**Product**
A floor-standing operating microscope for brain and spine surgery. Its head is tilted by motors and hangs on a balanced arm that the surgeon moves by hand.

**Who needs it**
- Hospitals that run their own theatres and whose own technicians keep the equipment working.
- Surgeons who must re-aim often without looking up, with an assistant watching the same field.

**Volume**
- 120 a year.

**Arm and stand**
- Line of sight at least 1.5 m from the stand's swivel axis, with the objective 1.2 m above the floor.
- Objective height 0.8 to 1.5 m.
- Carries 0 to 3 kg of accessories and rebalances itself.
- Released: moves with 10 N or less at the grips. Locked: holds against 25 N there.
- Image still within 2 s of a touch.
- Base within 1.1 x 1.1 m, castors in any position. Parked height 2.0 m or less. Mass 500 kg or less.
- Parked, stands on a 10 degree slope (IEC 60601-1).

**Head**
- Powered tilt at 30 degrees/s: 35 back to 110 forward, and 40 to each side. Swivel 480 degrees in all.
- Working distance 250 to 450 mm; zoom 5 to 1; eye spacing 58 to 72 mm.
- C-mount camera; 24 inch monitor on VESA 100.

**Safety and service**
- 230 V, 1500 W.
- Nothing moves when power fails. No single electrical fault frees the arm.
- A dead lamp must not stop an operation; technicians replace it with hand tools.
- Wiped daily with disinfectant.

**Maker**
A medical equipment firm with machining, sheet metal, welding, painting, electronics and optical assembly. It buys castings, forgings, extrusions, mouldings, printed parts, glass and drives.

The designer's answer:

**What the stand has to carry**

I estimate 13 kg for the equipped head, 14 kg for the nose and yoke above it and 8 kg for the boom. With 3 kg of accessories this gives about 290 N m at the boom's hinge. Every hinge must float when released and lock when power fails.

**1. Balance with a low weight**

Gas springs would be lighter, but their force drifts with temperature and age, and 10 N at the grips leaves little room for that. A weight on the boom's tail would ride at about 1.8 m. I hang the weight in a pod 405 mm below the upright's pivot, so its hinge is near 0.7 m. A push rod inside the upright ties the pod to the boom.

The balanced arm, about 168 kg, then loads its pivot alone at any reach. The whole stand's centre of mass stays about 60 mm from the swivel axis.

**2. Link lengths from the reach**

The upright is 840 mm and the boom 895 mm, with 142 mm more to the head's swivel. With the upright 50 degrees forward and the boom 17 degrees up, the swivel is 1.68 m out and the objective 1.23 m high. At a lean of 23 degrees the boom moves the objective from 0.62 to 1.67 m.

**3. Arm beside the column**

An arm in the column's plane would drive the pod into the tower. At 355 mm aside the pod would still pass the tower with only 10 mm of gap, 5 mm at its screw heads, which can trap a finger. I set the arm 380 mm aside on a hollow axle, which leaves 30 mm at the screw heads. At the column's skin the moment is 168 kg x 9.81 x 0.312 m = 514 N m. A 60 mm axle with a 33 mm bore sees about 27 MPa, or 80 with a notch factor of 3 at its key's slot. That is little for C45, which yields above 300, and the bore takes the cables.

**4. Push rod, not chain**

A chain would stretch and soften the image. The rod's cranks are 58 mm long, and at the end of travel the lever falls to 42.4 mm: 290 / 0.0424 = 6.8 kN of pull. In an M12 thread that is 81 MPa. The eyes run on needle bearings and hardened pins. The pin in the aluminium boom tail gets a 38 mm seat; the one in the steel crank needs only 19 mm.

**5. Nose kept level by rods**

A motor with a level sensor would need power to keep the head upright. Two rods on 54 mm cranks do it without power.

**6. Rebalancing for 0 to 3 kg**

- At the boom, 3 kg asks 3 x 9.81 x 0.895 = 26 N m. The 44 kg steel block slides 69 mm and gives 30 N m.
- At the upright, 3 kg asks 24.7 N m times the sine of the lean. A 5.8 kg weight sliding 398 mm gives 22.6, so a small remainder is left.
- Two inclinometers show which way the arm starts, and the controller moves that weight.

**7. Brakes that close without current**

The column swivel, upright and pod have 60 N m each, and the head's swivel 16 N m. The column swivel is weakest: with the grips 2.1 m out, 60 / 2.1 = 29 N. Each release key has two contacts, one for the brakes' supply and one for their returns.

**8. Tilt drives in a small space**

The head needs an estimated 7.8 N m for the fore-and-aft tilt. With a 100 to 1 strain wave gear alone the motor would have to give about 105 mN m. A 10 to 48 tooth belt brings 480 to 1, and a 30 mm motor of 22 mN m suffices: 0.022 x 480 x 0.74 = 7.8 N m, which is also the gear's rating.

Accessories add 3 x 9.81 x 0.077 = 2.3 N m. The sum of 10.1 N m exceeds the rating but not the 28 N m peak, and only while the head tilts. A 0.5 N m brake on the gear's input holds 50 N m. The side tilt uses a 24 mm motor and is rated 5.6 N m at its output. Neither output has an encoder, so each axis homes on its stop pin. Done unasked after a power cut in mid-operation, that would swing the head over the patient. So the controller homes only on a command at the touch panel, and until then tilts slowly by the motors' Hall sensors.

**9. Optics inside the head**

Raising the whole head to refocus would disturb the surgeon's posture. One objective lens moves 24 mm against another instead, for working distances of 222 to 528 mm. Two sliding cells zoom from 0.41 to 2.45 times. Splitter cubes feed the camera and the assistant.

**10. Electronics in the turning tower**

In the base they would lower the centre of mass, but every cable would cross the swivel. In the tower only the cords to the floor do. The 24 V loads add up to about 16.5 A on a 21 A supply. Two xenon sources stand side by side, and the controller changes over between them.

**11. Heavy base**

A welded frame would need more ballast. A cast iron chassis is ballast itself and flows out to the castors; two 9 kg steel blocks finish it.

**Making, at 120 a year**

- Chassis: sand cast, with drafted wells and machined seats.
- Large covers: 3 mm ABS, vacuum formed over one tool each, so they need draft and round edges. Screws and bonded posts or lugs hold them.
- Column and upright beam: aluminium extrusions with webs in the section, and screw ports in the column's.
- Upright plates, hinge blocks, yoke and most optical housings: milled 6061; inside corners take the cutter's radius.
- Shafts: turned C45 with ground journals.
- Tower: laser-cut, folded sheet.
- Hood, lower cover, grips, ring rail and eye forks: nylon powder printing, for shapes that would need many set-ups.
- Weights: flame-cut or sawn steel.
- Bought: bearings, brakes, gears, motors, lamps, glass, castors, monitor and its arm.

**Assembly and service**

1. Bolt ballast and cover to the chassis.
2. Build the swivel bearing, foot and column as one unit, bolt it on, and add the castors.
3. Add rack, shelves, units and panels.
4. Build the arm aside, key its axle into the column, then fit the back panel.
5. Add the nose, yoke and finished microscope.
6. For service, a 12 mm pin locks the pod to the upright before the head comes off. The upright must be held too, here and after step 4: without the head's 13 kg about 150 N m turn it, and its brake holds 60. After step 4 the nose and yoke are missing too: 150 x 27 / 13 = about 310 N m. At a lean of 23 degrees a second 12 mm pin locks the upright to the crank fixed on its axle, as the column is too far off for a short pin. Both pins are in before the hoist lets go of the arm, and stay until the head is on. The second pin sits 80 mm from the axle's middle and carries 310 / 0.08 = 3.9 kN, 34 MPa in shear. The crank's 14 mm key alone would see about 690 MPa, so two 6 mm dowel pins go through the crank's hub into the axle: 6.2 kN each, 138 MPa on the axle's wall. In the column the axle's two M8 screws hold 0.15 x 32 kN x 0.03 m = 144 N m by friction, and its key takes the rest at about 106 MPa, where the column's 6063-T6 yields at about 170. Both lamp modules pull out behind one screwed door. The light guide and leads run through axle, upright and boom. The guide and the camera's lead then hang in a loop to the head; the head's supply goes through its swivel.

**Check against the brief**

- Reach: met, 1.65 m against 1.5 m with the head turned its worst way. Objective height: met, 0.62 to 1.67 m for the 0.8 to 1.5 m asked.
- Rebalancing 0 to 3 kg: met at the boom; not yet at the upright, where an estimated 4 N m remain at worst, partly because the sliding weight sits beside the upright's middle line. A released arm could drift, so that weight must grow to 24.7 / (9.81 x 0.398) = 6.3 kg and its offset be balanced on the other side.
- Released force: about 5 N estimated, without friction; to be tested.
- Locked force: met, 29 N against 25 N at the weakest brake.
- Image still in 2 s: to be tested.
- Base: met, 0.93 m of 1.1 m over turned-out pedals. Parked height: met, 1.8 m with the upright 45 degrees forward, and about 1.86 m at the monitor's top edge when fully raised, under the 2.0 m allowed.
- Mass: 380 kg is the working estimate, and the parts add up to nearer 430 kg. Both are under 500; to be weighed.
- 10 degree slope: with the centre of mass an estimated 720 mm up, (273 - 60) / 720 gives about 16 degrees with the castors turned inward; to be tested.
- Tilt range: 42 back to 128 forward, and 45 and 50 sideways; met. With the assistant's viewer square to the side, its nearer eyecup is 153 mm in front of the tilt axis, and 40 degrees sideways raise it 166 mm above. At 35 degrees back it is then 153 x cos 35° - 166 x sin 35° = 30 mm in front. The yoke's leg begins 10 mm behind the axis and the cup's radius is 24 mm, so 30 + 10 - 24 = 16 mm stay free. Beyond these angles, or when turned toward the stand, the viewer must first swing aside for one end of the side tilt.
- Tilt speed: 30 degrees/s asks 5 x 480 = 2400 rpm of the motors, to be checked against their data; to be tested with 3 kg, where the fore-and-aft drive runs above its continuous rating. The side tilt's load has still to be worked out and set against its 5.6 N m.
- Swivel: 540 degrees between its stops; whether the hanging light guide follows that far is to be tested.
- Working distance, zoom of 6 to 1 and eye spacing of 55 to 75 mm: met by layout; image quality to be tested.
- C-mount and VESA 100: met, with a 1 inch x 32 thread and screw holes 100 mm apart.
- Power: the units' ratings add up to about 1.2 kW; lamp losses to be measured.
- Power failure and single faults: covered by the brakes and their circuit; to be tested.
- Lamp: met, with a second source and hand tools.
- Wiping: painted or smooth outside, except for the pod's pleated bellows and the tower's vents. The pleats are 20 mm apart and 5.5 mm deep, so a cloth reaches into them while the pod hangs low and spreads them. At the vents the cloth must be damp, not dripping, as the electrical units stand behind them. Resistance to disinfectant is to be tested.
- Weak spot: the viewer hangs over the left grip and must be moved before that handle is reset.

design.py (build123d, millimetres) builds the pieces and their assembly, and ends with product, the parts list, where each made piece names the folder of its shop programs. Its other words: bodies: what moves as one, the first standing still; joins: how the copies of a body hold; joints: a tree, each at 0 in the pose drawn; stops: copies that meet at the end of a range; loops: pins that close a linkage; couples: gears, screws, belts and cables; followers: pushed along until they touch; cables: drawn only; order: each copy with the way it comes from, and how far; show: about six seconds of the product at work; along: threaded on before the wire is fixed; pushed: stays until it is moved on; bends: pressed aside as the other moves; yearly: how many are made in a year; spec: the ratings, loads, sizes and flows of such a product; drives: what moves each axis; tools: tool points with their payload; unit: two parts of one bought reducer or screw. Part 1 of 8:

FILE: design.py
"""Neurosurgical microscope with a servo-tilted head on a counterweighted overhead floor stand."""
import math
from functools import cache

from build123d import *


# ---- Axes: J1 stands on the origin, the boom points to -x ----
ARM_Y, J2_X, J2_Z = -245, -35, 1065
UPRIGHT_L, POD_DROP = 840, 405
NOSE_AT, J4_AHEAD = (-895, 20), 142
HEAD_Z, TILT_X, TILT_Z = 1180, 42, 35
BASE_TURN, LEAN, BOOM_DROP, POD_RISE, HEAD_TURN, HEAD_ROLL = -10, 23, 10.5, 9, 25, -3
J2_RANGE, J3_RANGE, J4_SWING, J5_RANGE, J6_RANGE = (-38, 42), (-55, 30), 270, (-42, 128), (-50, 45)
BOOM_RANGE = (-42, 43)  # J2 and J3 together: the boom's swing against the level nose

# ---- Shells and their fastening ----
WALL, SEAM, DISH_DEPTH = 3, 0.4, 5  # SEAM: each shell's share of a joint's gap
POST_D, POST_FLANGE_D, LUG = 16, 30, (30, 20, 20)

# ---- Base ----
CASTOR_X, CASTOR_Y, CASTOR_H, WHEEL_D, CASTOR_TRAIL = 315, 325, 185, 150, 42
CASTOR_TURNS = (118, 120, 80, 115)
RAIL_R, RAIL_TOP, DECK_X, DECK_TOP, LIP, LIP_TOP, COVER_BOTTOM = 62, 236, 240, 229, 8, 206, 186
BAND, BAND_RISE = [(100, -400), (175, 0), (100, 400)], 3  # the raised band along the base's middle
TUB_X, TUB_Y, TUB_BOTTOM, TUB_FLOOR, TUB_WALL, RIB_Y = 172, 372, 55, 70, 9, 150
CHASSIS_TOP = RAIL_TOP - WALL - LUG[2]
SKIRT_T, ARCH = 16, [(TUB_X - 10, TUB_BOTTOM - 1, 0), (TUB_X, 130, 36), (274, 157, 14), (282, CASTOR_H + 5, 0)]  # the side skirts and their arches, as (x, z, r)
BASE_LUG_X = 245
BALLAST, BALLAST_Y, BALLAST_PITCH = (200, 150, 40), 250, 110
SPINDLE_Z, SPINDLE_PCD, SPINDLE_PILOT = 85, 116, 60
J1_BEARING, J1_LOW, J1_HIGH, J1_BRAKE_Z, HUB_PCD, HUB_FLANGE_D = (80, 125, 29), 107, 167, 212, 212, 236

# ---- Foot, column and tower (y from the column's middle) ----
FOOT_R, FOOT_Z, FOOT_TOP = 160, 258, 305
COLUMN_Y, COLUMN_FRONT, COLUMN_BACK, COLUMN_HALF, COLUMN_TOP, CAP_T, CAP_CROWN = 135, -145, 62, 68, 1146, 9, 22
COLUMN_SLOT, SLOT_END, STUD_Z, CAP_EDGE_R, COLUMN_WEB = (10, 8), 1066, 1090, 6, (37, 45)
COLUMN_FLANK, COLUMN_FACE, COVER_X, CAP_STEP_X = (-56, 105), (17, 8), -106, 28  # the flanks: where they begin, and their radius; the flat front: half its width, and its corners
COLUMN_PORTS = [(-92, -20), (-92, 20), (44, -27), (44, 27)]
CABLE_HOLE_Z, CABLE_HOLE_D, COLUMN_BACK_T, AXLE_SCREW_Y = 985, 25, 8, 27
BOSS_D, BOSS_WALL, PUSH_RAIL_Z, PUSH_RAIL_R, PUSH_RAIL_X, PUSH_RAIL_D = 126, 5, 978, 162, -55, 25
HOLDER_Z, HOLDER_H, HOLDER_W, HOLDER_T, CLAMP = 822, 248, 68, 2, (22, 34, 34)
TOWER_HALF, WING_ROOT, WING_TIP_X, TOWER_BACK, PANEL_T, PANEL_R = 207, (34, 69), 56, 394, 2, 6
PANEL_SEAM, SKIRT_Z, SKIRT_X, PANEL_RETURN = 820, 258, 146, 160
VENT_Y, VENT, VENT_Z = 92, (22, 130), (412, 574, 734, 902, 1066)
RACK_HALF, RACK_MID, RACK_H, RACK_T, RACK_FRONT_Y, RACK_REAR_Y = 185, 736, 840, 2, 38, 132
RACK_SCREW_Y, RACK_SCREW_Z, PANEL_SCREW_Y, BACK_SCREW_Y = 54, (-380, -130, 130, 380), 170, 145
SHELF_X, SHELF_LIP, SHELF_SCREW_X, SHELF_SCREW_DROP = (72, 382), 24, (110, 340), 15
SHELF_TOPS = [RACK_MID + SHELF_SCREW_DROP + z for z in (-405, -203, 0, 203, 405)]
BAY_X, BAY_Y, BAY_HOLES = 215, 90, (160, 100)
DECK_Z, DECK_T, TOWER_TOP, TOWER_CAP_L = RACK_MID + RACK_H / 2, 4, 1382, 366
INLET_AT, INLET_CUT, EARTH_AT, TOUCH_Z, TOUCH_HOLES = (90, 420), (27.5, 47.5), (30, 420), 1030, 75
CASE_L, CASE_W, VIDEO_W, FAN, FAN_PITCH, FAN_AT, RACK_EARTH = 236, 160, 120, (92, 25, 4), 82.5, (-76, 421), (350, 300)  # FAN: side, depth, flange
LAMP_H, LAMP_MODULE, LAMP_OPENING, DOOR_LAP, FOOT_SOCKET_AT = 150, (120, 70, 100), (256, 110), (9, 20), (90, 490)
RAIL_PLATE, RAIL_SCREW_Z, DRIVER_HOLE = (360, 80, 6), 28, 19
MAIN_BOARD, STANDOFF_H, CORD_END = (220, 116), 12, (-95, -900)
MAIN_PLUGS = {"trim": (-96, 38), "J1 brake": (-62, 38), "J2 brake": (-44, 38), "J3 brake": (-26, 38), "J4 brake": (-8, 38), "balance": (30, 46), "supply": (60, 46),
              "limits": (-60, -46), "buttons": (-40, -46), "head": (-14, -46), "touch panel": (14, -46), "lamps": (34, -46), "monitor": (58, -46), "foot switch": (98, -38)}
MONITOR, MONITOR_POST_D, MONITOR_SWING_Z, MONITOR_LINKS = (600, 365, 46), 50, 1402, (245, 320)
MONITOR_TURNS, MONITOR_RISE, MONITOR_LUG, MONITOR_TIE, VESA = (169, -60, 85), 26, 51, 24, 100  # swing, elbow and pan; the spring link's angle; a pivot from its swivel; the tie rod under the link
MONITOR_RANGES = {"swing": (-240, 40), "elbow": (-120, 80), "lift": (-35, 12), "pan": (-175, 5), "tilt": (-15, 15)}  # their stops keep the screen off the upright and its own links

# ---- Upright (y along it from J2, z away from the column) ----
BAR_HALF, HUB_R, NECK_HALF, UPRIGHT_SIDE, HUB_SIDE, HUB_DISH_R, BAR_SEAM = 80, 148, 76, 82, 108, 97, 185
FORK_DEPTH, FORK_HALF = 65, 65
PLATE_Z, PLATE_T, PLATE_HALF, PLATE_HUB_R, PLATE_END_R = 64, 15, 50, 95, 120
BEAM_Y, BEAM_HALF, BEAM_SCREWS = (235, 685), 24, [(x, y) for x in (-11, 11) for y in (260, 460, 660)]
TIES, BAR_POSTS, HUB_POSTS = [(-22, -150), (0, -505)], [(0, 212), (0, 715)], [(0, -250), (-62, -481)]
BEARING, BOOM_BEARING, J2_BEARING, BEARING_LAND = (30, 55, 13), (30, 55, 17), (60, 78, 10), 38
SHAFT_FIT, SEAT_FIT = 0.02, 0.04  # the bearings' interference: ground journals m5, housings N7 to P7
JOURNAL, BEARING_SEAT, HUB_BORE, BUFFER_PIN_HOLE, DRAG_PIN_HOLE = BEARING[0] + SHAFT_FIT, BEARING[1] - SEAT_FIT, BEARING[0] + 0.05, 9.97, 4.97
SLIP_JOURNAL, J2_JOURNAL = BEARING[0] - 0.02, J2_BEARING[0] - 0.03  # g6: the arm's inner rings slide on, and are clamped endways
END_CAP = (1.7, 3.5)  # its flange and its spigot
PUSH_R, PUSH_ANGLE, PUSH_Z, LEVEL_R, LEVEL_Z = 58, 35, -33.5, 54, 35.5  # angles from the horizontal
RISER_ANGLE, TIE_ANGLE, CRANK_T = 205, 98, 10
STOP_R, STOP_ANGLE, BUFFER_D, BOOM_STOP_R, BOOM_STOP_ANGLE = 66, 270, 16, 50, 33
PUSH_EYE, LEVEL_EYE = (20, 42, 21, 50, 28), (10, 28, 14, 70, 36)  # bore, head, width between its faces, length, thread
PUSH_ROD_D, NEEDLES, PIN_SEAT = 12, (26, 20), (18, 19)  # the needle bearings' outside and width; the crank pins' seat and its length
BOOM_PIN_SEAT_L, PIN_WASHER, PIN_WASHER_SINK = 38, (6.6, 22, 2), 6  # the washer is ISO 7094, sunk in the boom's tail
TRIM_X, TRIM_Z, TRIM_Y, TRIM_L, TRIM_BRACKET_T = (25, 69), (-26, 63), (130, 738), 210, 10  # the upright's sliding weight, and its room
TRIM_SCREW_AT, TRIM_GUIDES, TRIM_GUIDE_D, TRIM_BUSH, TRIM_MOTOR, TRIM_SCREW_L = (47, 19), [(57, -9), (57, 47)], 12, (16, 20), (42, 40), 430  # as (x, z)
INCLINOMETER, UPRIGHT_SENSOR, POD_SENSOR, LOCK_R, LOCK_D = (30, 44, 12), (-28, 160), (256, 0), 92, 12.2
AXLE_BORE, AXLE_NECK, AXLE_END, AXLE_KEY_L = 33, 50, ARM_Y - COLUMN_Y - COLUMN_WEB[1], 50
KEY, SMALL_KEY, AXLE_KEY = (8, 7, 4, 3.3), (6, 6, 3.5, 2.8), (18, 11, 7, 4.4)  # width, height, depth in shaft and hub: DIN 6885
BIG_BRAKE = dict(od=165, length=77.3, pcd=145, hole=8.4, sleeve=13, flange=11, disc=11, plate=10, bore=30, hub=48, hub_l=30, key=KEY)
SMALL_BRAKE = dict(od=128, length=57.4, pcd=112, hole=6.4, sleeve=10, flange=9, disc=9, plate=8, bore=20, hub=34, hub_l=20, key=SMALL_KEY)
TILT_BRAKE = dict(od=48, length=30, pcd=40, hole=3.2, sleeve=5, flange=3, disc=4, plate=2.5, bore=6, hub=10.5, hub_l=8)

# ---- Boom (x along it from J3) ----
BOOM_HALF, BOOM_BOTTOM, BOOM_SEAM, BOOM_TOP, BOOM_EDGE_R, BARREL_R, BOOM_TIP, BOOM_DRAFT = 60, 24, 78, 133, 34, 86, 53, 1.3
TUBE, TUBE_X, PLUG_L, BLOCK_HALF, BLOCK_R = (80, 40, 4), (-795, -110), 80, 22, 40
BOOM_POSTS = (-650, -260)

# ---- Pod (x along it from its hinge) ----
POD_R, POD_L, POD_SIDE, POD_DISH_R, POD_SLOT_X, POD_SLOT_Y, POD_SLOT_HALF = 156, 450, 138, 106, 200, -42, 85
POD_TONGUE, BELLOWS_X, BELLOWS_Y, PLEATS = (300, 22), 54, (140, 147), 7  # POD_TONGUE: its end and half width
POD_PLATE_Z, POD_PLATE_T, POD_PLATE_HALF, POD_PLATE_R, POD_TAIL, POD_LEAD_ANGLE = 86, 15, 70, 132, (486, 104), -50
POD_SQUARE, POD_HUB_Z = 22, -15  # the axle's square ends, and the end of its crank's hub
BULKHEAD_X, BULKHEAD_T, BULKHEAD_HALF, GUIDE_Y, GUIDE_D = (304, 545), 15, 70, 45, 20  # their inner faces
WEIGHT = (170, 231, 150)
POD_POSTS = [(215, 45), (215, -45), (569, 0)]
SCREW_BEARING, BALANCE_MOTOR_X, LIMIT_AT, LIMIT_SINK = (12, 28, 8), 269, (42, 52), 6

# ---- Nose (level, from its hinge) ----
NOSE_R, NOSE_SIDE, NOSE_EDGE_R, NOSE_DISH_R, NOSE_FRONT_AXIS = 88, 100, 20, 54, -128
CARRIER_Y, CARRIER_R, CARRIER_TAIL, CHEEK_SCREWS = (-82, -68), 76, -52, (-84, -59)
FITTED, NECK_SPIGOT, FLANGE_SPIGOT = (8, 11), (60, 2.5), (28, 3)  # an M6 shoulder screw's shoulder and thread; spigots, across and high
NOSE_LUG_X, HOSE_AT, HOSE_D = -112, (-38, -26), 19
NECK_D, NECK_L, NECK_PCD, DRAG_D, DRAG_T, DRAG_PIN_R, FLANGE_D, FLANGE_PCD = 84, 45, 70, 90, 13, 36, 56, 40
RING_R, RING_W, RING_Y, RING_HUB_R, RING_PCD, RING_BUTTON_ANGLE = 127, 13, (-113, -89), 74, 130, 60

# ---- Yoke and tilt drives (x from the surgeon to the stand, y to the surgeon's left) ----
YOKE_Z, YOKE_HUB_D, LEG_X, LEG_Y, LEG_T = (326, 356), 82, (52, 152), 160, 36
LEG_POCKET, LID_T, SERVO_BOARD, SERVO_HOLES = ((17, 103), (94, 284), 28), 2, (72, 140), (62, 130)
SERVO_PLUGS = {"bus": (-14.5, 61), "lenses": (13, 62), "handles": (14, 53), "J5": (-13, -62), "J6": (13, -62)}
YOKE_LEAD_HOLE, LEG_SCREWS, LEG_DOWELS = (80, 70), (74, 130), (85, 118)
GEAR_FRONT, GEAR_BACK, GEAR_R, GEAR_OUT, GEAR_IN, GEAR_PCD, GEAR_OUT_PCD, GEAR_IN_PCD = 17, -44, 43, 19, -32.5, 64, 34, 20.5
BELT_PITCH, BELT_TEETH, BELT_CENTRES, BELT_Z, BELT_W, J5_MOTOR_ANGLE = 2.5, (10, 48), 62, -50, 6, 55
J5_MOTOR, J6_MOTOR, MOTOR_FACE, MOTOR_PCD, MOTOR_FLAT = (30, 56), (24, 44), -40, 17, 1.5
LEG_EDGE_R, LEG_CORNER_R, ARM_EDGE_R, ARM_BLEND_R, ARM_CHIN, BELT_COVER_R, BELT_COVER_H = (12, 3), 15, (9, 12), 50, 13, 4, 18  # edges: outer and inner, lower and upper
TILT_STOP_R, TILT_STOP_ANGLE, TILT_STOP_DEPTH, BRAKE_FLAT = 42, -20, 4, 2.5
ARM_T, ARM_SCREWS, ARM_DOWEL = 18, [(76, -16), (98, -14), (98, 14)], (66, 12)  # from J5
DOWEL_HOLES = {3: (2.97, 3.02), 4: (3.97, 4.02), 6: (5.97, 6.02)}  # tight, and sliding

# ---- Microscope ----
OPTIC_X, STEREO_BASE, BODY_X, BODY_Z, BODY_HALF, BODY_BAND = -35, 25, (-83, 88), (-70, 8), 43, -56
CAVITY_X, CAVITY_HALF, ROOF_Z, LOWER_Z, OBJECTIVE_D, OBJECTIVE_Z = (-68, 74), 31, -4, -123, 68, -137
CAGE_RODS, CAGE_Z, FOCUS_Z, FOCUS_T, SLEEVE = [(2, -22), (2, 22), (52, -20)], (-118, -110), -98, 12, (10, 32)  # a rod for each zoom cell and one for the focus
LENS_DRIVES, LIGHT_AT, LIGHT_X, LIGHT_PRISM, FIBRE_END = [(16, -20), (16, 20), (38, -20)], (58, 0), -19, 10, -9
BRIDGE_X, BRIDGE_Z, BRIDGE_SCREWS, ZOOM_PIN = (-64, 10), (-74, -59), [(-10, -35), (-10, 35)], (-55, 0)
ZOOM_FIXED, ZOOM_CELL, ZOOM_T = 38, 8, 6  # the fixed lenses and, at 1 to 1, the cells, from the zoom's middle
SPLITTER_X, SPLITTER_TOP, SPLITTER_HALF, PORT_AT, PORT_D, SIDE_PORT_Z = (-78, 4), 110, 40, (-40, 80), 44, 33
SPLITTER_SCREWS, BEAM_D, CUBE, FORWARD_Z = [(x, y) for x in (-58, -12) for y in (-23, 23)], 17, 20, 92
TUBE_SPIGOT, CAMERA_SPIGOT, PIN_SINK = (40, 62), 24, 3  # across, and the first one's height; how far a set screw enters each
HOOD_SEAM_Z, HOOD_HALF, HOOD_WALL, KNOB_AT, SOCKET_Z = 112, 42, 2.5, (58, 96), 132
HOOD_ROWS = [(112.8, -57, 88, 42, 13), (130, -49, 87, 41, 15), (147, -39, 85, 39, 17), (160, -29, 81, 35, 19), (167, -19, 74, 28, 18), (170, -6, 62, 17, 12)]  # z, front, back, half width, corner
DIMMER_D, DIMMER_BORE, DIMMER_COLLAR, LIGHT_ROD = 22, 12, (28, 9), (5, 10.5)  # all but the collar
TUBE_AT, TUBE_RISE, TUBE_RANGE, TUBE_REACH, TUBE_HALF = (-111, 68), 19, (-20, 40), 50, 41
DRUM_R, CORE_HALF, FOLD_PRISM, MIRROR_LEVER, FRICTION = (29, 39), 31, (16, 42), 9, (34, 46, 2)  # FRICTION: a rubber washer
CHEEK_STEPS, CHEEK_RING_D, CHEEK_LOBE, CHEEK_EDGE_R, PIVOT_BUSH = (4, 8.3, 18), 54, [(-6, 14, 17), (17, 19, 15)], 8, (5.02, 8, 6)  # a cheek's plate, ring and lobe above its inner face
EYE_SPACINGS, EYE_RANGE, PORRO, PRISM_L, PRISM_LID_T, EYE_TUBE_D, EYE_TUBE_L = (66, 58), (55, 75), (18, 16), 40, 3, 41, 47  # PORRO: its beams' distance, its width
VIEWER_AT, VIEWER_TURN, VIEWER_RANGE, VIEWER_CONE_Z, VIEWER_CONE_D, VIEWER_NECK_D = (-153, 93), -92, (-30, 105), (35, 74, 87), 68, 46  # the cone's foot, shoulder and top
VIEWER_BEAM, VIEWER_HALF, VIEWER_CHEEK, SWIVEL_WASHER = (-62, 22), 34, (4, 3), (44, 54, 2)  # the cheeks: thick, and their edge
ELBOW_Z, RELAY_SEATS = 103, (22, 80)  # they set the relay's lenses 250 apart, counted as air
BAR_AT, SLEEVE_END, KNUCKLE_L, HANDLE_D, LINK_L, LINK_T, GRIP_PIN_D = (-18, -5), 122, 28, 30, 56, 16, 26
GRIP_PIN_L, LINK_ANGLES, GRIP_PLACES, GRIP_LEANS = 76, (240, 178), (46, 32), (0, 4)  # right and left: the link's angle, the grip's place on its pin, and its lean
LINK_MID, LINK_SWING, GRIP_SWING = 200, 50, 64  # a link swings so far either way from its middle, and a grip from square to its link
BAR_SPIGOT, BAR_DOWEL_R, BAR_GROOVE_Z, GAUGE_LEAD_Z, JOURNAL_D = (14, 18), 10.2, -8, 11, 22  # the spigot, across and long
CLAMP_LUG, CLAMP_SLIT, CLAMP_SCREW_R, GRIP_LEAD_Z = (18, 26), 1.5, 20.5, -26  # a link's lugs, wide and far out

X, Y, Z = Vector(1, 0, 0), Vector(0, 1, 0), Vector(0, 0, 1)
UP, DOWN = (Align.CENTER, Align.CENTER, Align.MIN), (Align.CENTER, Align.CENTER, Align.MAX)
CLEAR = {2: 2.4, 3: 3.4, 4: 4.5, 5: 5.5, 6: 6.6, 8: 9, 10: 11, 12: 13.5}
COUNTERBORE = {3: 6.5, 4: 8, 5: 10, 6: 11, 8: 15, 10: 18}
SUNK = 2.24  # a countersunk head, in diameters
INSERTS = {4: (5.6, 8)}  # heat-set, for the sintered pieces: outside and length
PRESS_NUTS = {4: (6, 9), 5: (7, 10)}  # for 2 mm sheet: shank and body
TOOTHED_WASHERS = {4: (4.3, 8, 0.5), 6: (6.4, 11, 0.7)}  # DIN 6797 A: bore, outside, thickness
PITCH = {2: 0.4, 3: 0.5, 4: 0.7, 5: 0.8, 6: 1, 8: 1.25, 10: 1.5, 12: 1.75, 16: 2}


# ======== Sketches and features that many pieces share ========
def polar(r, angle, centre=(0, 0)):
    return (centre[0] + r * math.cos(math.radians(angle)), centre[1] + r * math.sin(math.radians(angle)))


def ring(pcd, count, start=0, centre=(0, 0)):
    return [polar(pcd / 2, start + 360 * k / count, centre) for k in range(count)]


def grid(dx, dy, centre=(0, 0)):
    return [(centre[0] + a * dx / 2, centre[1] + b * dy / 2) for a in (-1, 1) for b in (-1, 1)]


def at_z(points, z):
    return [(x, y, z) for x, y in points]


def belted(*discs, inset=0):
    """The outline that a belt takes anticlockwise round discs (x, y, r); it passes inside a negative one, and turns sharply at r = 0."""
    discs = [(Vector(x, y), r - inset) for x, y, r in discs]
    normals, edges = [], []
    for (a, ra), (b, rb) in zip(discs, discs[1:] + discs[:1]):
        way, slope = (b - a).normalized(), max(-1, min(1, (ra - rb) / (b - a).length))
        normals.append(way * slope + Vector(way.Y, -way.X) * math.sqrt(1 - slope**2 if abs(slope) < 1 - 1e-9 else 0))
    for k, (centre, r) in enumerate(discs):
        came, goes, (after, r_after) = normals[k - 1], normals[k], discs[(k + 1) % len(discs)]
        turn = math.degrees(math.atan2(came.cross(goes).Z, came.dot(goes)))
        turn = turn % 360 if r > 0 else -(-turn % 360)
        if r:
            edges.append(Edge.make_three_point_arc(centre + came * r, centre + came.rotate(Axis.Z, turn / 2) * r, centre + goes * r))
        if (after + goes * r_after - centre - goes * r).length > 1e-4:
            edges.append(Edge.make_line(centre + goes * r, after + goes * r_after))
    return Face(Wire(edges))


def rounded(*corners):
    """A polygon, anticlockwise, whose corners (x, y, r) are rounded."""
    discs = []
    for before, (x, y, r), after in zip(corners[-1:] + corners[:-1], corners, corners[1:] + corners[:1]):
        u, v = (Vector(*before[:2]) - Vector(x, y)).normalized(), (Vector(*after[:2]) - Vector(x, y)).normalized()
        centre = Vector(x, y) + (u + v) * (r / abs(u.cross(v).Z))
        discs.append((centre.X, centre.Y, r if u.cross(v).Z < 0 else -r))
    return belted(*discs)


def oblong(x0, x1, y0, y1, r=0):
    return rounded((x0, y0, r), (x1, y0, r), (x1, y1, r), (x0, y1, r))


def disc(d, centre=(0, 0)):
    return Face(Wire.make_circle(d / 2, Plane((*centre, 0))))


def arc_slot(r, width, start, end, centre=(0, 0)):
    with BuildSketch() as slot:
        SlotArc(Edge.make_circle(r, Plane((*centre, 0)), start, end), width)
    return slot.sketch


def blended(r, *shapes, less=()):
    """Shapes joined, with the inside corners that a cutter leaves; with a negative r, a pocket whose own corners are round."""
    with BuildSketch() as joined:
        add(shapes)
        if less:
            add(less, mode=Mode.SUBTRACT)
    return Face(joined.face().outer_wire().offset_2d(r).offset_2d(-r))


def waist(half, hub_r, blend):
    """How far from a hub's centre the blend to a bar of that half width lies."""
    return math.sqrt((hub_r + blend) ** 2 - (half + blend) ** 2)


def slab(sketch, z0, z1, mode=Mode.ADD, plane=Plane.XY, taper=0):
    """Extrudes a sketch of that plane from z0 to z1."""
    extrude(plane.offset(z0).location * sketch, abs(z1 - z0), dir=plane.z_dir * math.copysign(1, z1 - z0), taper=taper, mode=mode)


def pocket(sketch, z0, z1, plane=Plane.XY):
    slab(sketch, z0, z1, Mode.SUBTRACT, plane)


def holes(points, out, d, depth):
    """Holes from points of a face that looks along out."""
    add([Solid.make_cylinder(d / 2, depth, Plane(p, z_dir=-out)) for p in points], mode=Mode.SUBTRACT)


def counterbored(points, out, size, depth, sink):
    holes(points, out, CLEAR[size], depth)
    holes(points, out, COUNTERBORE[size], sink)


def countersunk(points, out, size, depth):
    """For ISO 10642."""
    holes(points, out, CLEAR[size], depth)
    add([Solid.make_cone(SUNK * size / 2, CLEAR[size] / 2, (SUNK * size - CLEAR[size]) / 2, Plane(p, z_dir=-out)) for p in points], mode=Mode.SUBTRACT)


def seat(point, out, d, depth):
    """A bearing's or spigot's bore with its lead-in."""
    holes([point], out, d, depth)
    add(Solid.make_cone(d / 2 + 0.5, d / 2, 0.5, Plane(point, z_dir=-out)), mode=Mode.SUBTRACT)


def insert_holes(points, out, size, depth):
    holes(points, out, *INSERTS[size])
    holes(points, out, size + 0.4, depth)


def lathed(*profile, edge=0.5):
    """Revolves a closed profile of (diameter, z) about Z, with its square outside corners chamfered."""
    points, corners = [Vector(d / 2, 0, z) for d, z in profile], []
    sense = sum(a.cross(b).Y for a, b in zip(points, points[1:] + points[:1]))
    for a, b, c in zip(points[-1:] + points[:-1], points, points[1:] + points[:1]):
        square = b.X and edge and (b - a).normalized().cross((c - b).normalized()).Y * math.copysign(1, sense) > 0.99
        square = square and min((b - a).length, (c - b).length) > 2.2 * edge
        corners += [b + (a - b).normalized() * edge, b + (c - b).normalized() * edge] if square else [b]
    revolve(Face(Wire.make_polygon(corners)), Axis.Z)


def sleeve(bore, outside, z0, z1, edge=0.5):
    lathed((bore, z0), (outside, z0), (outside, z1), (bore, z1), edge=edge)


def keyseat(d, angle, z0, z1, key=KEY):
    """A round-ended keyseat in a shaft on Z."""
    plane = Plane((0, 0, (z0 + z1) / 2), x_dir=Z, z_dir=(*polar(1, angle), 0))
    end = (z1 - z0 - key[0]) / 2
    pocket(belted((-end, 0, key[0] / 2), (end, 0, key[0] / 2)), d / 2 - key[2], d / 2 + 1, plane)


def keyway(d, angle, z0, z1, key=KEY):
    pocket(Rot(0, 0, angle) * oblong(0, d / 2 + key[3], -key[0] / 2, key[0] / 2), z0, z1)


def folded(path, thickness, radius):
    """The section of a sheet whose outer face follows path, which bends to the left."""
    outer = [Vector(*p) for p in path]
    lefts = [Z.cross(b - a).normalized() for a, b in zip(outer, outer[1:])]
    inner = [p + (m + n) * (thickness / (1 + m.dot(n))) for p, m, n in zip(outer, lefts[:1] + lefts, lefts + lefts[-1:])]
    bent = lambda k, r: r if 0 < k < len(path) - 1 else 0
    return rounded(*[(p.X, p.Y, bent(k, radius + thickness)) for k, p in enumerate(outer)], *[(p.X, p.Y, bent(k, radius)) for k, p in enumerate(inner)][::-1])


def dish(centre, r, side, inset):
    """The round recess that marks a joint in a shell's flat side."""
    rim = r + inset * math.tan(math.radians(22.5))
    add(Solid.make_cone(rim - DISH_DEPTH, rim + 1, DISH_DEPTH + 1, Plane((*centre, side - inset - DISH_DEPTH))), mode=Mode.SUBTRACT)


def top_edges(builder, axis=Axis.Z):
    return builder.faces().sort_by(axis)[-1].outer_wire().edges()


SIDEWAYS = Plane.XZ  # sketches of (x, z), extruded toward -y
ENDWAYS = Plane.YZ  # sketches of (y, z), extruded toward +x


# ======== The skin: each form gives a shell's outside, and with inset = WALL the tool it is drawn over ========
BASE_OPENING, COLLAR_OPENING, AXLE_OPENING, BOOM_SKIRT, NOSE_FLOOR = HUB_FLANGE_D + 10, BEARING_LAND + 6, J2_BEARING[0] + 6, -15, 64


@cache
def base_form(inset):
    with BuildPart() as form:
        for grow, rail_top, deck_top, edge in ((0, RAIL_TOP, DECK_TOP, 7), (LIP, LIP_TOP, LIP_TOP - 0.5, 6)):
            r, x = RAIL_R + grow, DECK_X + grow - inset
            rails = [(belted((-CASTOR_X, y, r), (CASTOR_X, y, r), inset=inset), rail_top) for y in (-CASTOR_Y, CASTOR_Y)]
            for plan, top in (*rails, (oblong(-x, x, -CASTOR_Y, CASTOR_Y, 20), deck_top)):
                with BuildPart() as step:
                    slab(plan, COVER_BOTTOM - 10, top - inset, taper=4)
                    fillet(top_edges(step), edge - inset)
        band = belted(*[(x - 9, y - 9 * y / BAND[2][1], 9) for x, y in BAND], *[(9 - x, y - 9 * y / BAND[2][1], 9) for x, y in BAND[::-1]], inset=inset / 4)
        slab(band & oblong(-DECK_X, DECK_X, -CASTOR_Y, CASTOR_Y), DECK_TOP - inset - 1, DECK_TOP + BAND_RISE - inset, taper=60)
        for y in (-CASTOR_Y, CASTOR_Y):
            slab(band & oblong(-DECK_X, DECK_X, y - RAIL_R + 11 + inset / 4, y + RAIL_R - 11 - inset / 4), RAIL_TOP - inset - 1, RAIL_TOP + BAND_RISE - inset, taper=60)
    return form.part


def make_base_cover():
    with BuildPart() as cover:
        add(base_form(0))
        add(base_form(WALL), mode=Mode.SUBTRACT)
        split(bisect_by=Plane.XY.offset(COVER_BOTTOM))
        holes([(0, 0, RAIL_TOP)], Z, BASE_OPENING, 20)
    return cover.part


@cache
def tower_cap_form(inset):
    """Half of the tower's cap: y is the height, z runs out from the middle seam."""
    with BuildPart() as form:
        half = TOWER_CAP_L / 2 - inset
        slab(oblong(-half, half, DECK_Z - 110, TOWER_TOP - inset, 66 - inset), 0, TOWER_HALF - inset, taper=3.5)
        fillet(top_edges(form), 42 - inset)
    return form.part


POST_OPENING = belted((0, 0, MONITOR_POST_D / 2 + 2), (-38, 0, 8), (0, 0, MONITOR_POST_D / 2 + 2), (38, 0, 8))  # for the post and the monitor's leads


def make_tower_cap():
    with BuildPart() as cap:
        add(tower_cap_form(0))
        add(tower_cap_form(WALL), mode=Mode.SUBTRACT)
        slab(oblong(-300, 300, DECK_Z + DECK_T + SEAM, TOWER_TOP + 1), SEAM, TOWER_HALF + 1, Mode.INTERSECT)
        pocket(POST_OPENING, -TOWER_TOP, 12 - TOWER_TOP, SIDEWAYS)
    return cap.part


def upright_outline(inset):
    above, below, foot = waist(BAR_HALF, HUB_R, 70), waist(NECK_HALF, HUB_R, 70), POD_DROP - waist(NECK_HALF, HUB_R, 12)
    back = [(NECK_HALF + 12, -foot, -12), (NECK_HALF + 70, -below, -70), (0, 0, HUB_R), (BAR_HALF + 70, above, -70)]
    return belted((0, -POD_DROP, HUB_R), *back, (0, UPRIGHT_L, BAR_HALF), *[(-x, y, r) for x, y, r in back[::-1]], inset=inset)


@cache
def upright_form(inset):
    """Half of the upright: crowned flanks, and a flat side that swells at the hub."""
    crown = lambda z: 0.06 * z + 0.0017 * z * z + inset * math.hypot(1, 0.06 + 0.0034 * z)
    low, high, swell = UPRIGHT_SIDE, HUB_SIDE, HUB_DISH_R + 8
    side = [(1000, -20, 10), (1000, low - 10, 10), (BAR_SEAM - 5, low + 50, -50), (swell, high - 50, 50), (-swell, high - 50, 50), (-BAR_SEAM - 25, low + 50, -50), (-650, low - 10, 10), (-650, -20, 10)]
    with BuildPart() as form:
        loft([Pos(0, 0, z) * upright_outline(crown(z)) for z in (0, 28, 56, 84, 112)])
        slab(belted(*side, inset=inset), -200, 200, Mode.INTERSECT, ENDWAYS)
        flanks = [f for f in form.faces() if f.geom_type == GeomType.BSPLINE]
        fillet([e for e in form.edges() if e.bounding_box().min.Z > 50 and sum(e in f.edges() for f in flanks) == 1], 6 - inset)
        dish((0, 0), HUB_DISH_R, HUB_SIDE, inset)
    return form.part


FORK = oblong(-120, 120, UPRIGHT_L - FORK_DEPTH, 1000)
POD_LOCK = (-LOCK_R, 0)  # a service pin of 12 through shells and plates locks the pod while the head is off
UPRIGHT_LOCK = polar(LOCK_R, 180 + POD_RISE - LEAN, (0, -POD_DROP))
CRANK_LOCK, HUB_LOCK = polar(80, 150), polar(80, 150 - LEAN)  # a second pin locks the upright to the crank on its axle: its place as the crank and as the upright see it
POD_LEAD_AT, POD_LEAD_NOTCH = polar(HUB_R - 2, POD_LEAD_ANGLE, (0, -POD_DROP)), (16, 12)  # the pod's leads leave here


def upright_shell(y0, y1):
    with BuildPart() as shell:
        add(upright_form(0))
        add(upright_form(WALL), mode=Mode.SUBTRACT)
        slab(oblong(-200, 200, y0, y1), SEAM, 150, Mode.INTERSECT)
    return shell.part


def make_upright_shell_outer():
    with BuildPart() as shell:
        add(upright_shell(BAR_SEAM + SEAM, 1000))
        pocket(FORK, 0, FORK_HALF)
    return shell.part


def make_upright_shell_inner():
    with BuildPart() as shell:
        add(mirror(make_upright_shell_outer(), Plane.XY, mode=Mode.PRIVATE))
        holes(at_z(BAR_POSTS, -UPRIGHT_SIDE), -Z, CLEAR[5], WALL)
    return shell.part


def make_hub_shell_outer():
    with BuildPart() as shell:
        add(upright_shell(-700, BAR_SEAM - SEAM))
        holes([(0, -POD_DROP, UPRIGHT_SIDE)], Z, COLLAR_OPENING, WALL)
    return shell.part


def make_hub_shell_inner():
    with BuildPart() as shell:
        add(mirror(make_hub_shell_outer(), Plane.XY, mode=Mode.PRIVATE))
        holes([(0, 0, -HUB_SIDE)], -Z, AXLE_OPENING, 12)
        holes(at_z(HUB_POSTS, -UPRIGHT_SIDE), -Z, CLEAR[5], WALL)
        holes([(*POD_LEAD_AT, 0)], Z, *POD_LEAD_NOTCH)
        holes([(*UPRIGHT_LOCK, -UPRIGHT_SIDE)], -Z, LOCK_D + 2, WALL)
        holes([(*HUB_LOCK, -HUB_SIDE)], -Z, LOCK_D + 2, 12)
    return shell.part


@cache
def boom_top_form(inset):
    low, lean = -45, math.tan(math.radians(BOOM_DRAFT))
    half, tip = BOOM_HALF + (BOOM_SEAM - low) * lean - inset, NOSE_AT[0] - BOOM_TIP - (BOOM_SEAM - low) * lean
    with BuildPart() as form:
        slab(oblong(tip + inset, BARREL_R + 1 - inset, -half, half), low, BOOM_TOP - inset, plane=Plane((0, 0, 0), x_dir=X, z_dir=Y), taper=BOOM_DRAFT)
        fillet(top_edges(form, Axis.Y).filter_by(Axis.Z), 55 - inset)
        sides = form.faces().sort_by(Axis.Z)
        fillet([e for e in sides[0].edges() + sides[-1].edges() if e.center().Y > low + 1], BOOM_EDGE_R - inset)
    return form.part


@cache
def boom_belly_form(inset):
    nose_r = NOSE_R - 6
    throat = lambda r, y, blend: math.sqrt((r + blend) ** 2 - (y - BOOM_BOTTOM + blend) ** 2)
    tail, front = -throat(BARREL_R, 0, 45) - 3, NOSE_AT[0] + throat(nose_r, NOSE_AT[1], 18) + 2
    half = lambda y: BOOM_HALF - inset + (y - BOOM_SEAM) * math.tan(math.radians(BOOM_DRAFT))
    with BuildPart() as form:
        slab(belted((*NOSE_AT, nose_r), (front, BOOM_BOTTOM - 18, -18), (tail, BOOM_BOTTOM - 45, -45), (0, 0, BARREL_R), (55, 100, 30), (NOSE_AT[0] - 56, 100, 30), inset=inset), -70, 70)
        slab(rounded(*[(y, z * half(y), 0) for y, z in ((-200, -1), (200, -1), (200, 1), (-200, 1))]), -1100, 200, Mode.INTERSECT, ENDWAYS)
        sides = form.faces().sort_by(Axis.Z)
        fillet(sides[0].edges() + sides[-1].edges(), 12 - inset)
    return form.part


def under_seam(gap):
    """All that lies below the boom's seam, which curls down into the fork."""
    return belted((-1100, -150, 0), (-38 + gap, -150, 0), (-150, BOOM_SEAM - 112, 112 + gap), (-1100, BOOM_SEAM + gap, 0))


def boom_top_waste():
    with BuildSketch() as waste:
        add([under_seam(SEAM), belted((-60, -150, 0), (30, -150, 0), (0, 0, 30), (-60, 0, 0))])
    return waste.sketch


def boom_belly_kept():
    with BuildSketch() as kept:
        add(under_seam(-SEAM))
        add(oblong(-1200, NOSE_AT[0] + 42, -200, 200), mode=Mode.SUBTRACT)
    return kept.sketch


PUSH_SLIT, PUSH_SLIT_TOP = oblong(50, 110, PUSH_Z - 14, PUSH_Z + 14, 9), 48  # as (x, z)
RISER_SLIT, RISER_SLIT_TOP, LIP_END = oblong(-92, -10, -LEVEL_Z - 10, -LEVEL_Z + 10, 9), -22, 232


def make_boom_shell_top():
    with BuildPart() as shell:
        add(boom_top_form(0))
        add(boom_top_form(WALL), mode=Mode.SUBTRACT)
        split(bisect_by=Plane((0, BOOM_SKIRT, 0), z_dir=Y))
        pocket(boom_top_waste(), -70, 70)
        pocket(PUSH_SLIT, -PUSH_SLIT_TOP, 60, SIDEWAYS)
        holes([(x, BOOM_TOP, 0) for x in BOOM_POSTS], Y, CLEAR[5], WALL)
    return shell.part


def make_boom_shell_bottom():
    with BuildPart() as shell:
        add(boom_belly_form(0))
        add(boom_belly_form(WALL), mode=Mode.SUBTRACT)
        slab(boom_belly_kept(), -70, 70, Mode.INTERSECT)
        pocket(RISER_SLIT, -RISER_SLIT_TOP, 110, SIDEWAYS)
    return shell.part


LIP_T = 1


def make_slit_lip():
    """Its two lips close the belly's slit, and part round the riser."""
    with BuildPart() as lips:
        slab((disc(2 * BARREL_R) - disc(2 * BARREL_R - 2 * LIP_T)) & rounded((0, 0, 0), (*polar(120, 180), 0), (*polar(120, LIP_END), 0)), -LEVEL_Z - 10, -LEVEL_Z + 10)
        slab(RISER_SLIT, -RISER_SLIT_TOP, 110, Mode.INTERSECT, SIDEWAYS)
        pocket(oblong(-99, 0, -99, RISER_SLIT_TOP - 4), -LEVEL_Z - 0.4, -LEVEL_Z + 0.4)
    return lips.part


@cache
def pod_form(inset):
    with BuildPart() as form:
        slab(belted((0, 0, POD_R), (POD_L, 0, POD_R), inset=inset), 0, POD_SIDE - inset, taper=3)
        fillet(top_edges(form), 16 - inset)
        dish((0, 0), POD_DISH_R, POD_SIDE, inset)
    return form.part


POD_SLOT, POD_NOTCH = oblong(-200, POD_SLOT_X, POD_SLOT_Y, 200), oblong(POD_SLOT_X - 30, POD_TONGUE[0], 120, 200)


def make_pod_shell_outer():
    with BuildPart() as shell:
        add(pod_form(0))
        add(pod_form(WALL), mode=Mode.SUBTRACT)
        split(bisect_by=Plane.XY.offset(SEAM))
        pocket(POD_SLOT, 0, POD_SLOT_HALF)
        pocket(POD_NOTCH, 0, POD_TONGUE[1])
    return shell.part


def make_pod_shell_inner():
    with BuildPart() as shell:
        add(mirror(make_pod_shell_outer(), Plane.XY, mode=Mode.PRIVATE))
        holes(at_z(POD_POSTS, -POD_SIDE), -Z, CLEAR[5], WALL)
        holes([(*POD_LOCK, DISH_DEPTH - POD_SIDE)], -Z, LOCK_D + 2, WALL)
    return shell.part


def make_pod_bellows():
    """It shuts the slot behind the upright, which folds it up as the pod rises. Its pleats ride on two guide angles under the slot's edges."""
    (low, high), end, half = BELLOWS_Y, POD_SLOT_X - 6, POD_SLOT_HALF + 5
    folds = [(BELLOWS_X + (end - BELLOWS_X) * k / (2 * PLEATS), (high, low + 1.5)[k % 2]) for k in range(2 * PLEATS + 1)]
    with BuildPart() as bellows:
        slab(rounded(*[(x, y - 1.5, 0) for x, y in folds], *[(x, y, 0) for x, y in folds[::-1]]), -half, half)
        slab(oblong(end, POD_SLOT_X, low, high), -half, half)
        for side in (-1, 1):
            slab(oblong(end, POD_SLOT_X, high, POD_R - WALL), side * POD_TONGUE[1], side * (POD_SLOT_HALF - 0.5))
            slab(oblong(BELLOWS_X, POD_SLOT_X, low - 2.5, low - 0.5), side * (POD_SLOT_HALF + 1), side * (half + 2.5))
            slab(oblong(BELLOWS_X, POD_SLOT_X, low - 2.5, high - 1), side * (half + 0.5), side * (half + 2.5))
            slab(oblong(end, POD_SLOT_X, low - 2.5, high - 1), side * (POD_SLOT_HALF + 1), side * (half + 2.5))
        slab(oblong(end, POD_TONGUE[0] + 4, high - 2, high), -POD_TONGUE[1] - 4, POD_TONGUE[1] + 4)
    return bellows.part


@cache
def nose_form(inset):
    """Half of the nose: a drum about the hinge behind, rounded about an upright axis in front."""
    past, draft = 7, 3
    front = NOSE_FRONT_AXIS - NOSE_SIDE - past
    r = NOSE_R + past * math.tan(math.radians(draft))
    with BuildPart() as form:
        slab(belted((0, 0, r), (front - 20, 0, r), inset=inset), -past, NOSE_SIDE + 10, taper=draft)
        slab(belted((200, -NOSE_SIDE - 2 * past, 0), (200, NOSE_SIDE - inset, 0), (NOSE_FRONT_AXIS, -past, NOSE_SIDE + past - inset)), -100, 100, Mode.INTERSECT, SIDEWAYS)
        split(bisect_by=Plane.XY.offset(-past + 1))
        fillet([e for e in form.edges().filter_by(Axis.Y, reverse=True) if e.center().Z > 60], NOSE_EDGE_R - inset)
        dish((0, 0), NOSE_DISH_R, NOSE_SIDE, inset)
    return form.part


NOSE_SLOT, NOSE_SLOT_HALF = rounded((0, -66, 0), (120, -66, 0), (120, 120, 0), (-88, 120, 0), (-88, 0, 0)), BOOM_HALF + 4


def nose_opening(side):
    """The cut in the nose's underside, as (x, z): round the carrier, and for the hose."""
    with BuildSketch() as opening:
        add([disc(2 * CARRIER_R + 4, (-J4_AHEAD, 0)), oblong(-J4_AHEAD, CARRIER_TAIL + 4, -20, LEVEL_Z + 20, 6), oblong(NOSE_LUG_X - 8, NOSE_LUG_X + 8, 0, NOSE_SIDE - 7, 6)])
        if side < 0:
            add(oblong(-70, HOSE_AT[0] + 13, -20, -HOSE_AT[1] + 13, 8))
    return opening.sketch


def nose_shell(side):
    with BuildPart() as shell:
        add(nose_form(0))
        add(nose_form(WALL), mode=Mode.SUBTRACT)
        split(bisect_by=Plane.XY.offset(SEAM))
        pocket(NOSE_SLOT, 0, NOSE_SLOT_HALF)
        pocket(nose_opening(side), NOSE_FLOOR, 100, SIDEWAYS)
        if side < 0:
            mirror(about=Plane.XY, mode=Mode.REPLACE)
    return shell.part


def make_nose_shell_outer():
    return nose_shell(1)


def make_nose_shell_inner():
    return nose_shell(-1)


# ======== Base and J1 ========
CASTORS = grid(2 * CASTOR_X, 2 * CASTOR_Y)
BASE_LUGS = grid(2 * BASE_LUG_X, 2 * CASTOR_Y)
BALLAST_SCREWS = grid(BALLAST_PITCH, 2 * BALLAST_Y)
SPINDLE_SCREWS, HUB_SCREWS = ring(SPINDLE_PCD, 6), ring(HUB_PCD, 6, 0)


def brake_screws(size, centre=(0, 0), start=90):
    return ring(size["pcd"], 3, start, centre)


WELL_X, WELL_Y = TUB_X - TUB_WALL - 2, TUB_Y - TUB_WALL - 2


def chassis_wells(stock=0):
    """The three wells of the chassis, for the turntable and the ballast; stock lies on the spindle's seat."""
    with BuildPart() as wells:
        for y0, y1 in ((-WELL_Y, -RIB_Y - 4), (4 - RIB_Y, RIB_Y - 4), (RIB_Y + 4, WELL_Y)):
            slab(oblong(-WELL_X, WELL_X, y0, y1, 28), CHASSIS_TOP, TUB_FLOOR, taper=2)
        slab(disc(166), TUB_FLOOR, SPINDLE_Z + stock, Mode.SUBTRACT, taper=15)
        fillet(wells.edges().group_by(Axis.Z)[0], 6)
    return wells.part


def chassis_body(stock=0):
    """The chassis without its wells: its sides run out to the castors in arches. Stock lies on the castors' pads."""
    r, under = RAIL_R - 9, CASTOR_H + 3
    arm = [(TUB_X + 12, CASTOR_Y - r, 40), (CASTOR_X + r, CASTOR_Y - r, r - 1), (CASTOR_X + r, CASTOR_Y + r + 2, r - 1)]
    fourfold = lambda q: rounded(*q, *[(-a, b, c) for a, b, c in q[::-1]], *[(-a, -b, c) for a, b, c in q], *[(a, -b, c) for a, b, c in q[::-1]])
    skirt = [(TUB_X, TUB_Y - SKIRT_T, 14), (CASTOR_X, TUB_Y - SKIRT_T, 0), (CASTOR_X, TUB_Y, 0)]
    side = [*ARCH, (ARCH[-1][0], CHASSIS_TOP, 0)]
    with BuildPart() as iron:
        slab(fourfold(skirt), CHASSIS_TOP - 1, TUB_BOTTOM, taper=1.5)
        slab(rounded(*side, *[(-x, z, r) for x, z, r in side[::-1]]), -TUB_Y - 1, TUB_Y + 1, Mode.INTERSECT, SIDEWAYS)
        slab(fourfold(arm), CHASSIS_TOP, under, taper=2)
        fillet(iron.faces().filter_by(Axis.Z).sort_by(Axis.Z)[1].inner_wires()[0].edges(), 5)
        for at in CASTORS:
            slab(disc(84, at), under + 1, CASTOR_H - stock, taper=45)
    return iron.part


def make_chassis():
    with BuildPart() as chassis:
        add(chassis_body())
        add(chassis_wells(), mode=Mode.SUBTRACT)
        holes([(0, 0, SPINDLE_Z)], Z, SPINDLE_PILOT, 30)
        counterbored(at_z(SPINDLE_SCREWS, TUB_BOTTOM), -Z, 10, 30, 11)
        holes(at_z(CASTORS, CHASSIS_TOP), Z, 16, 28)
        holes(at_z(BASE_LUGS, CHASSIS_TOP), Z, CLEAR[5], 25)
        holes(at_z(BALLAST_SCREWS, TUB_FLOOR), Z, 10, TUB_FLOOR - TUB_BOTTOM)
    return chassis.part


def make_ballast():
    with BuildPart() as block:
        slab(oblong(-BALLAST[0] / 2, BALLAST[0] / 2, -BALLAST[1] / 2, BALLAST[1] / 2, 20), 0, BALLAST[2])
        holes([(x * BALLAST_PITCH / 2, 0, BALLAST[2]) for x in (-1, 1)], Z, CLEAR[10], BALLAST[2])
    return block.part


def make_shell_lug():
    with BuildPart() as lug:
        Box(*LUG, align=UP)
        holes([(0, 0, LUG[2])], Z, 5, LUG[2])
    return lug.part


def make_castor_stem():
    with BuildPart() as stem:
        lathed((0, -40), (22, -40), (22, -8), (44, -8), (44, 0), (16, 0), (16, 24), (0, 24))
    return stem.part


def make_castor_housing():
    axle = (CASTOR_TRAIL, WHEEL_D / 2 - CASTOR_H)
    with BuildPart() as housing:
        lathed((0, -32), (52, -32), (56, -14), (52, -8.2), (0, -8.2))
        slab(belted((*axle, WHEEL_D / 2 - 5), (-2, -38, 26), (-10, -85, 20)), -15, 15, plane=SIDEWAYS)
        pocket(disc(16.1, axle), -15, 15, SIDEWAYS)
        holes([(0, 0, 0)], Z, 22.1, 40.2)
    return housing.part


def make_castor_wheels():
    half = [(16, 16), (WHEEL_D - 8, 16), (WHEEL_D, 20), (WHEEL_D, 36), (WHEEL_D - 7, 41), (WHEEL_D - 20, 41), (WHEEL_D - 20, 36), (0, 36)]
    with BuildPart() as wheels:
        lathed(*[(d, -z) for d, z in half[::-1]], *half)
    return wheels.part


def make_castor_wheel_cap():
    with BuildPart() as cap:
        lathed((0, 36), (WHEEL_D - 20, 36), (WHEEL_D - 20, 41.5), (WHEEL_D - 40, 43), (0, 44), edge=0)
    return cap.part


def make_castor_pedal():
    with BuildPart() as pedal:
        slab(rounded((WHEEL_D / 2 - 12, -6, 0), (WHEEL_D / 2 + 24, 2, 5), (WHEEL_D / 2 + 22, 18, 5), (WHEEL_D / 2 - 16, 16, 0)), -15, 15, plane=SIDEWAYS)
        pocket(disc(WHEEL_D - 10), -16, 16, SIDEWAYS)
    return pedal.part


J1_NUT_Z = J1_HIGH + J1_BEARING[2]
J1_KEY_Z = (J1_BRAKE_Z + 12, J1_BRAKE_Z + 40)

def make_j1_spindle():
    bore, flange_top, top = J1_BEARING[0] + SHAFT_FIT, J1_LOW - 4, J1_BRAKE_Z + 46
    with BuildPart() as spindle:
        lathed((44, SPINDLE_Z - 8), (SPINDLE_PILOT - 0.04, SPINDLE_Z - 8), (SPINDLE_PILOT - 0.04, SPINDLE_Z), (140, SPINDLE_Z), (140, flange_top), (92, flange_top), (92, J1_LOW),
               (bore, J1_LOW), (bore, J1_NUT_Z - 3), (72, J1_NUT_Z - 3), (72, J1_NUT_Z + 1), (75, J1_NUT_Z + 1), (75, J1_BRAKE_Z - 1), (JOURNAL, J1_BRAKE_Z - 1), (JOURNAL, top), (0, top), (0, J1_HIGH), (44, J1_HIGH))
        keyseat(30, 90, *J1_KEY_Z)
        holes(at_z(SPINDLE_SCREWS, flange_top), Z, 10, flange_top - SPINDLE_Z)
    return spindle.part


def make_j1_hub():
    d, low = J1_BEARING[1] - SEAT_FIT, J1_LOW + J1_BEARING[2]
    with BuildPart() as hub:
        lathed((d, J1_LOW), (190, J1_LOW), (190, FOOT_Z - 16), (HUB_FLANGE_D, FOOT_Z - 16), (HUB_FLANGE_D, FOOT_Z), (178, FOOT_Z), (178, FOOT_Z + 4), (170, FOOT_Z + 4), (170, J1_BRAKE_Z),
               (d, J1_BRAKE_Z), (d, J1_HIGH), (113, J1_HIGH), (113, low), (d, low))
        holes(at_z(brake_screws(BIG_BRAKE, start=270), J1_BRAKE_Z), Z, 8, 18)
        holes(at_z(HUB_SCREWS, FOOT_Z), Z, CLEAR[8], 16)
    return hub.part


def bearing_ring(size, inner, taper=0, split=None):
    bore, d, width = size
    mid = (split or (bore + d) / 2) + (-0.15 if inner else 0.15)
    with BuildPart() as race:
        lathed((bore if inner else d, 0), (mid + taper, 0), (mid - taper, width), (bore if inner else d, width), edge=0.3)
    return race.part


def lock_nut(thread, d, height):
    """A slotted round nut with a locking insert of its own."""
    with BuildPart() as nut:
        sleeve(thread, d, 0, height)
        with PolarLocations(d / 2, 4):
            Box(d / 12, d / 10, height, align=UP, mode=Mode.SUBTRACT)
    return nut.part


def parallel_key(length, key=KEY):
    """Lies along x, its underside on z = 0."""
    with BuildPart() as bar:
        slab(belted(((key[0] - length) / 2, 0, key[0] / 2), ((length - key[0]) / 2, 0, key[0] / 2)), 0, key[1])
    return bar.part


def brake_body(size):
    """Flange, armature and coil of a spring-applied brake; its leads leave at -y."""
    disc_top = size["flange"] + size["disc"]
    with BuildPart() as body:
        sleeve(size["hub"] + 1, size["od"], 0, size["flange"])
        lathed((size["hub"] + 1, disc_top), (size["od"] - 3, disc_top), (size["od"] - 3, disc_top + size["plate"]), (size["od"], disc_top + size["plate"]), (size["od"], size["length"]), (size["hub"] + 1, size["length"]))
        with Locations(*at_z(brake_screws(size), size["flange"])):
            Cylinder(size["sleeve"] / 2, size["disc"], align=UP)
        holes(at_z(brake_screws(size), size["length"]), Z, size["hole"], size["length"])
    return body.part


def brake_rotor(size):
    with BuildPart() as rotor:
        sleeve(size["bore"], size["pcd"] - size["sleeve"] - 2, size["flange"], size["flange"] + size["disc"], 0)
        sleeve(size["bore"], size["hub"], size["flange"], size["flange"] + size["hub_l"], 0)
        keyway(size["bore"], 90, 0, size["length"], size["key"])
    return rotor.part


# ======== Foot, column and tower ========
def column_outline(inset=0):
    (start, r), (half, corner) = COLUMN_FLANK, COLUMN_FACE
    side = [(COLUMN_BACK - 7, COLUMN_HALF - 7, 7), (start, COLUMN_HALF - r, r), (COLUMN_FRONT + corner, half, corner)]
    return belted(*side, *[(x, -y, r) for x, y, r in side[::-1]], inset=inset)


def make_foot():
    nose = (COLUMN_FRONT + 46, COLUMN_Y, 52)
    with BuildPart() as foot:
        slab(belted((0, 0, FOOT_R), (110, COLUMN_Y + 90, 34), (30, COLUMN_Y + 70, 50), nose), FOOT_Z, FOOT_TOP)
        seat((0, 0, FOOT_Z), -Z, 178.1, FOOT_TOP - FOOT_Z - 6)
        pocket(belted((0, 60, 11), (0, COLUMN_Y, 11)), FOOT_Z, FOOT_TOP - 12)  # the J1 brake's lead
        holes([(0, COLUMN_Y, FOOT_TOP)], Z, 16, 12)
        holes(at_z(HUB_SCREWS, FOOT_Z), -Z, 8, 20)
        counterbored([(x, COLUMN_Y + y, FOOT_Z) for x, y in COLUMN_PORTS], -Z, 10, FOOT_TOP - FOOT_Z, 27)
    return foot.part


def column_section():
    """The column's extrusion: a skin, two webs that carry the J2 axle, four screw ports and the accessory slot."""
    near, far = COLUMN_WEB
    with BuildSketch() as cells:
        add(column_outline(5))
        add([oblong(-78, COLUMN_BACK, s * (near + far) / 2 - (far - near) / 2, s * (near + far) / 2 + (far - near) / 2) for s in (-1, 1)], mode=Mode.SUBTRACT)
        add([oblong(-84, -76, -70, 70), oblong(COLUMN_BACK - COLUMN_BACK_T, 99, -70, 70), oblong(-160, COLUMN_FRONT + 18, -70, 70)], mode=Mode.SUBTRACT)
        add([oblong(x - 10, x + 12, y - 12 * (y < 0) - 10 * (y > 0), y + 12 * (y > 0) + 10 * (y < 0), 4) for x, y in COLUMN_PORTS], mode=Mode.SUBTRACT)
    with BuildSketch() as section:
        add(column_outline())
        add([blended(-2, cell) for cell in cells.faces() if cell.area > 100], mode=Mode.SUBTRACT)
        add([disc(8.5, at) for at in COLUMN_PORTS], mode=Mode.SUBTRACT)
        add(oblong(COLUMN_FRONT - 5, COLUMN_FRONT + COLUMN_SLOT[1], -COLUMN_SLOT[0] / 2, COLUMN_SLOT[0] / 2), mode=Mode.SUBTRACT)
    return section.sketch


RACK_SCREWS = [(COLUMN_BACK, s * RACK_SCREW_Y, RACK_MID + z) for s in (-1, 1) for z in RACK_SCREW_Z]
AXLE_SCREWS = [(COLUMN_BACK, s * AXLE_SCREW_Y, J2_Z) for s in (-1, 1)]
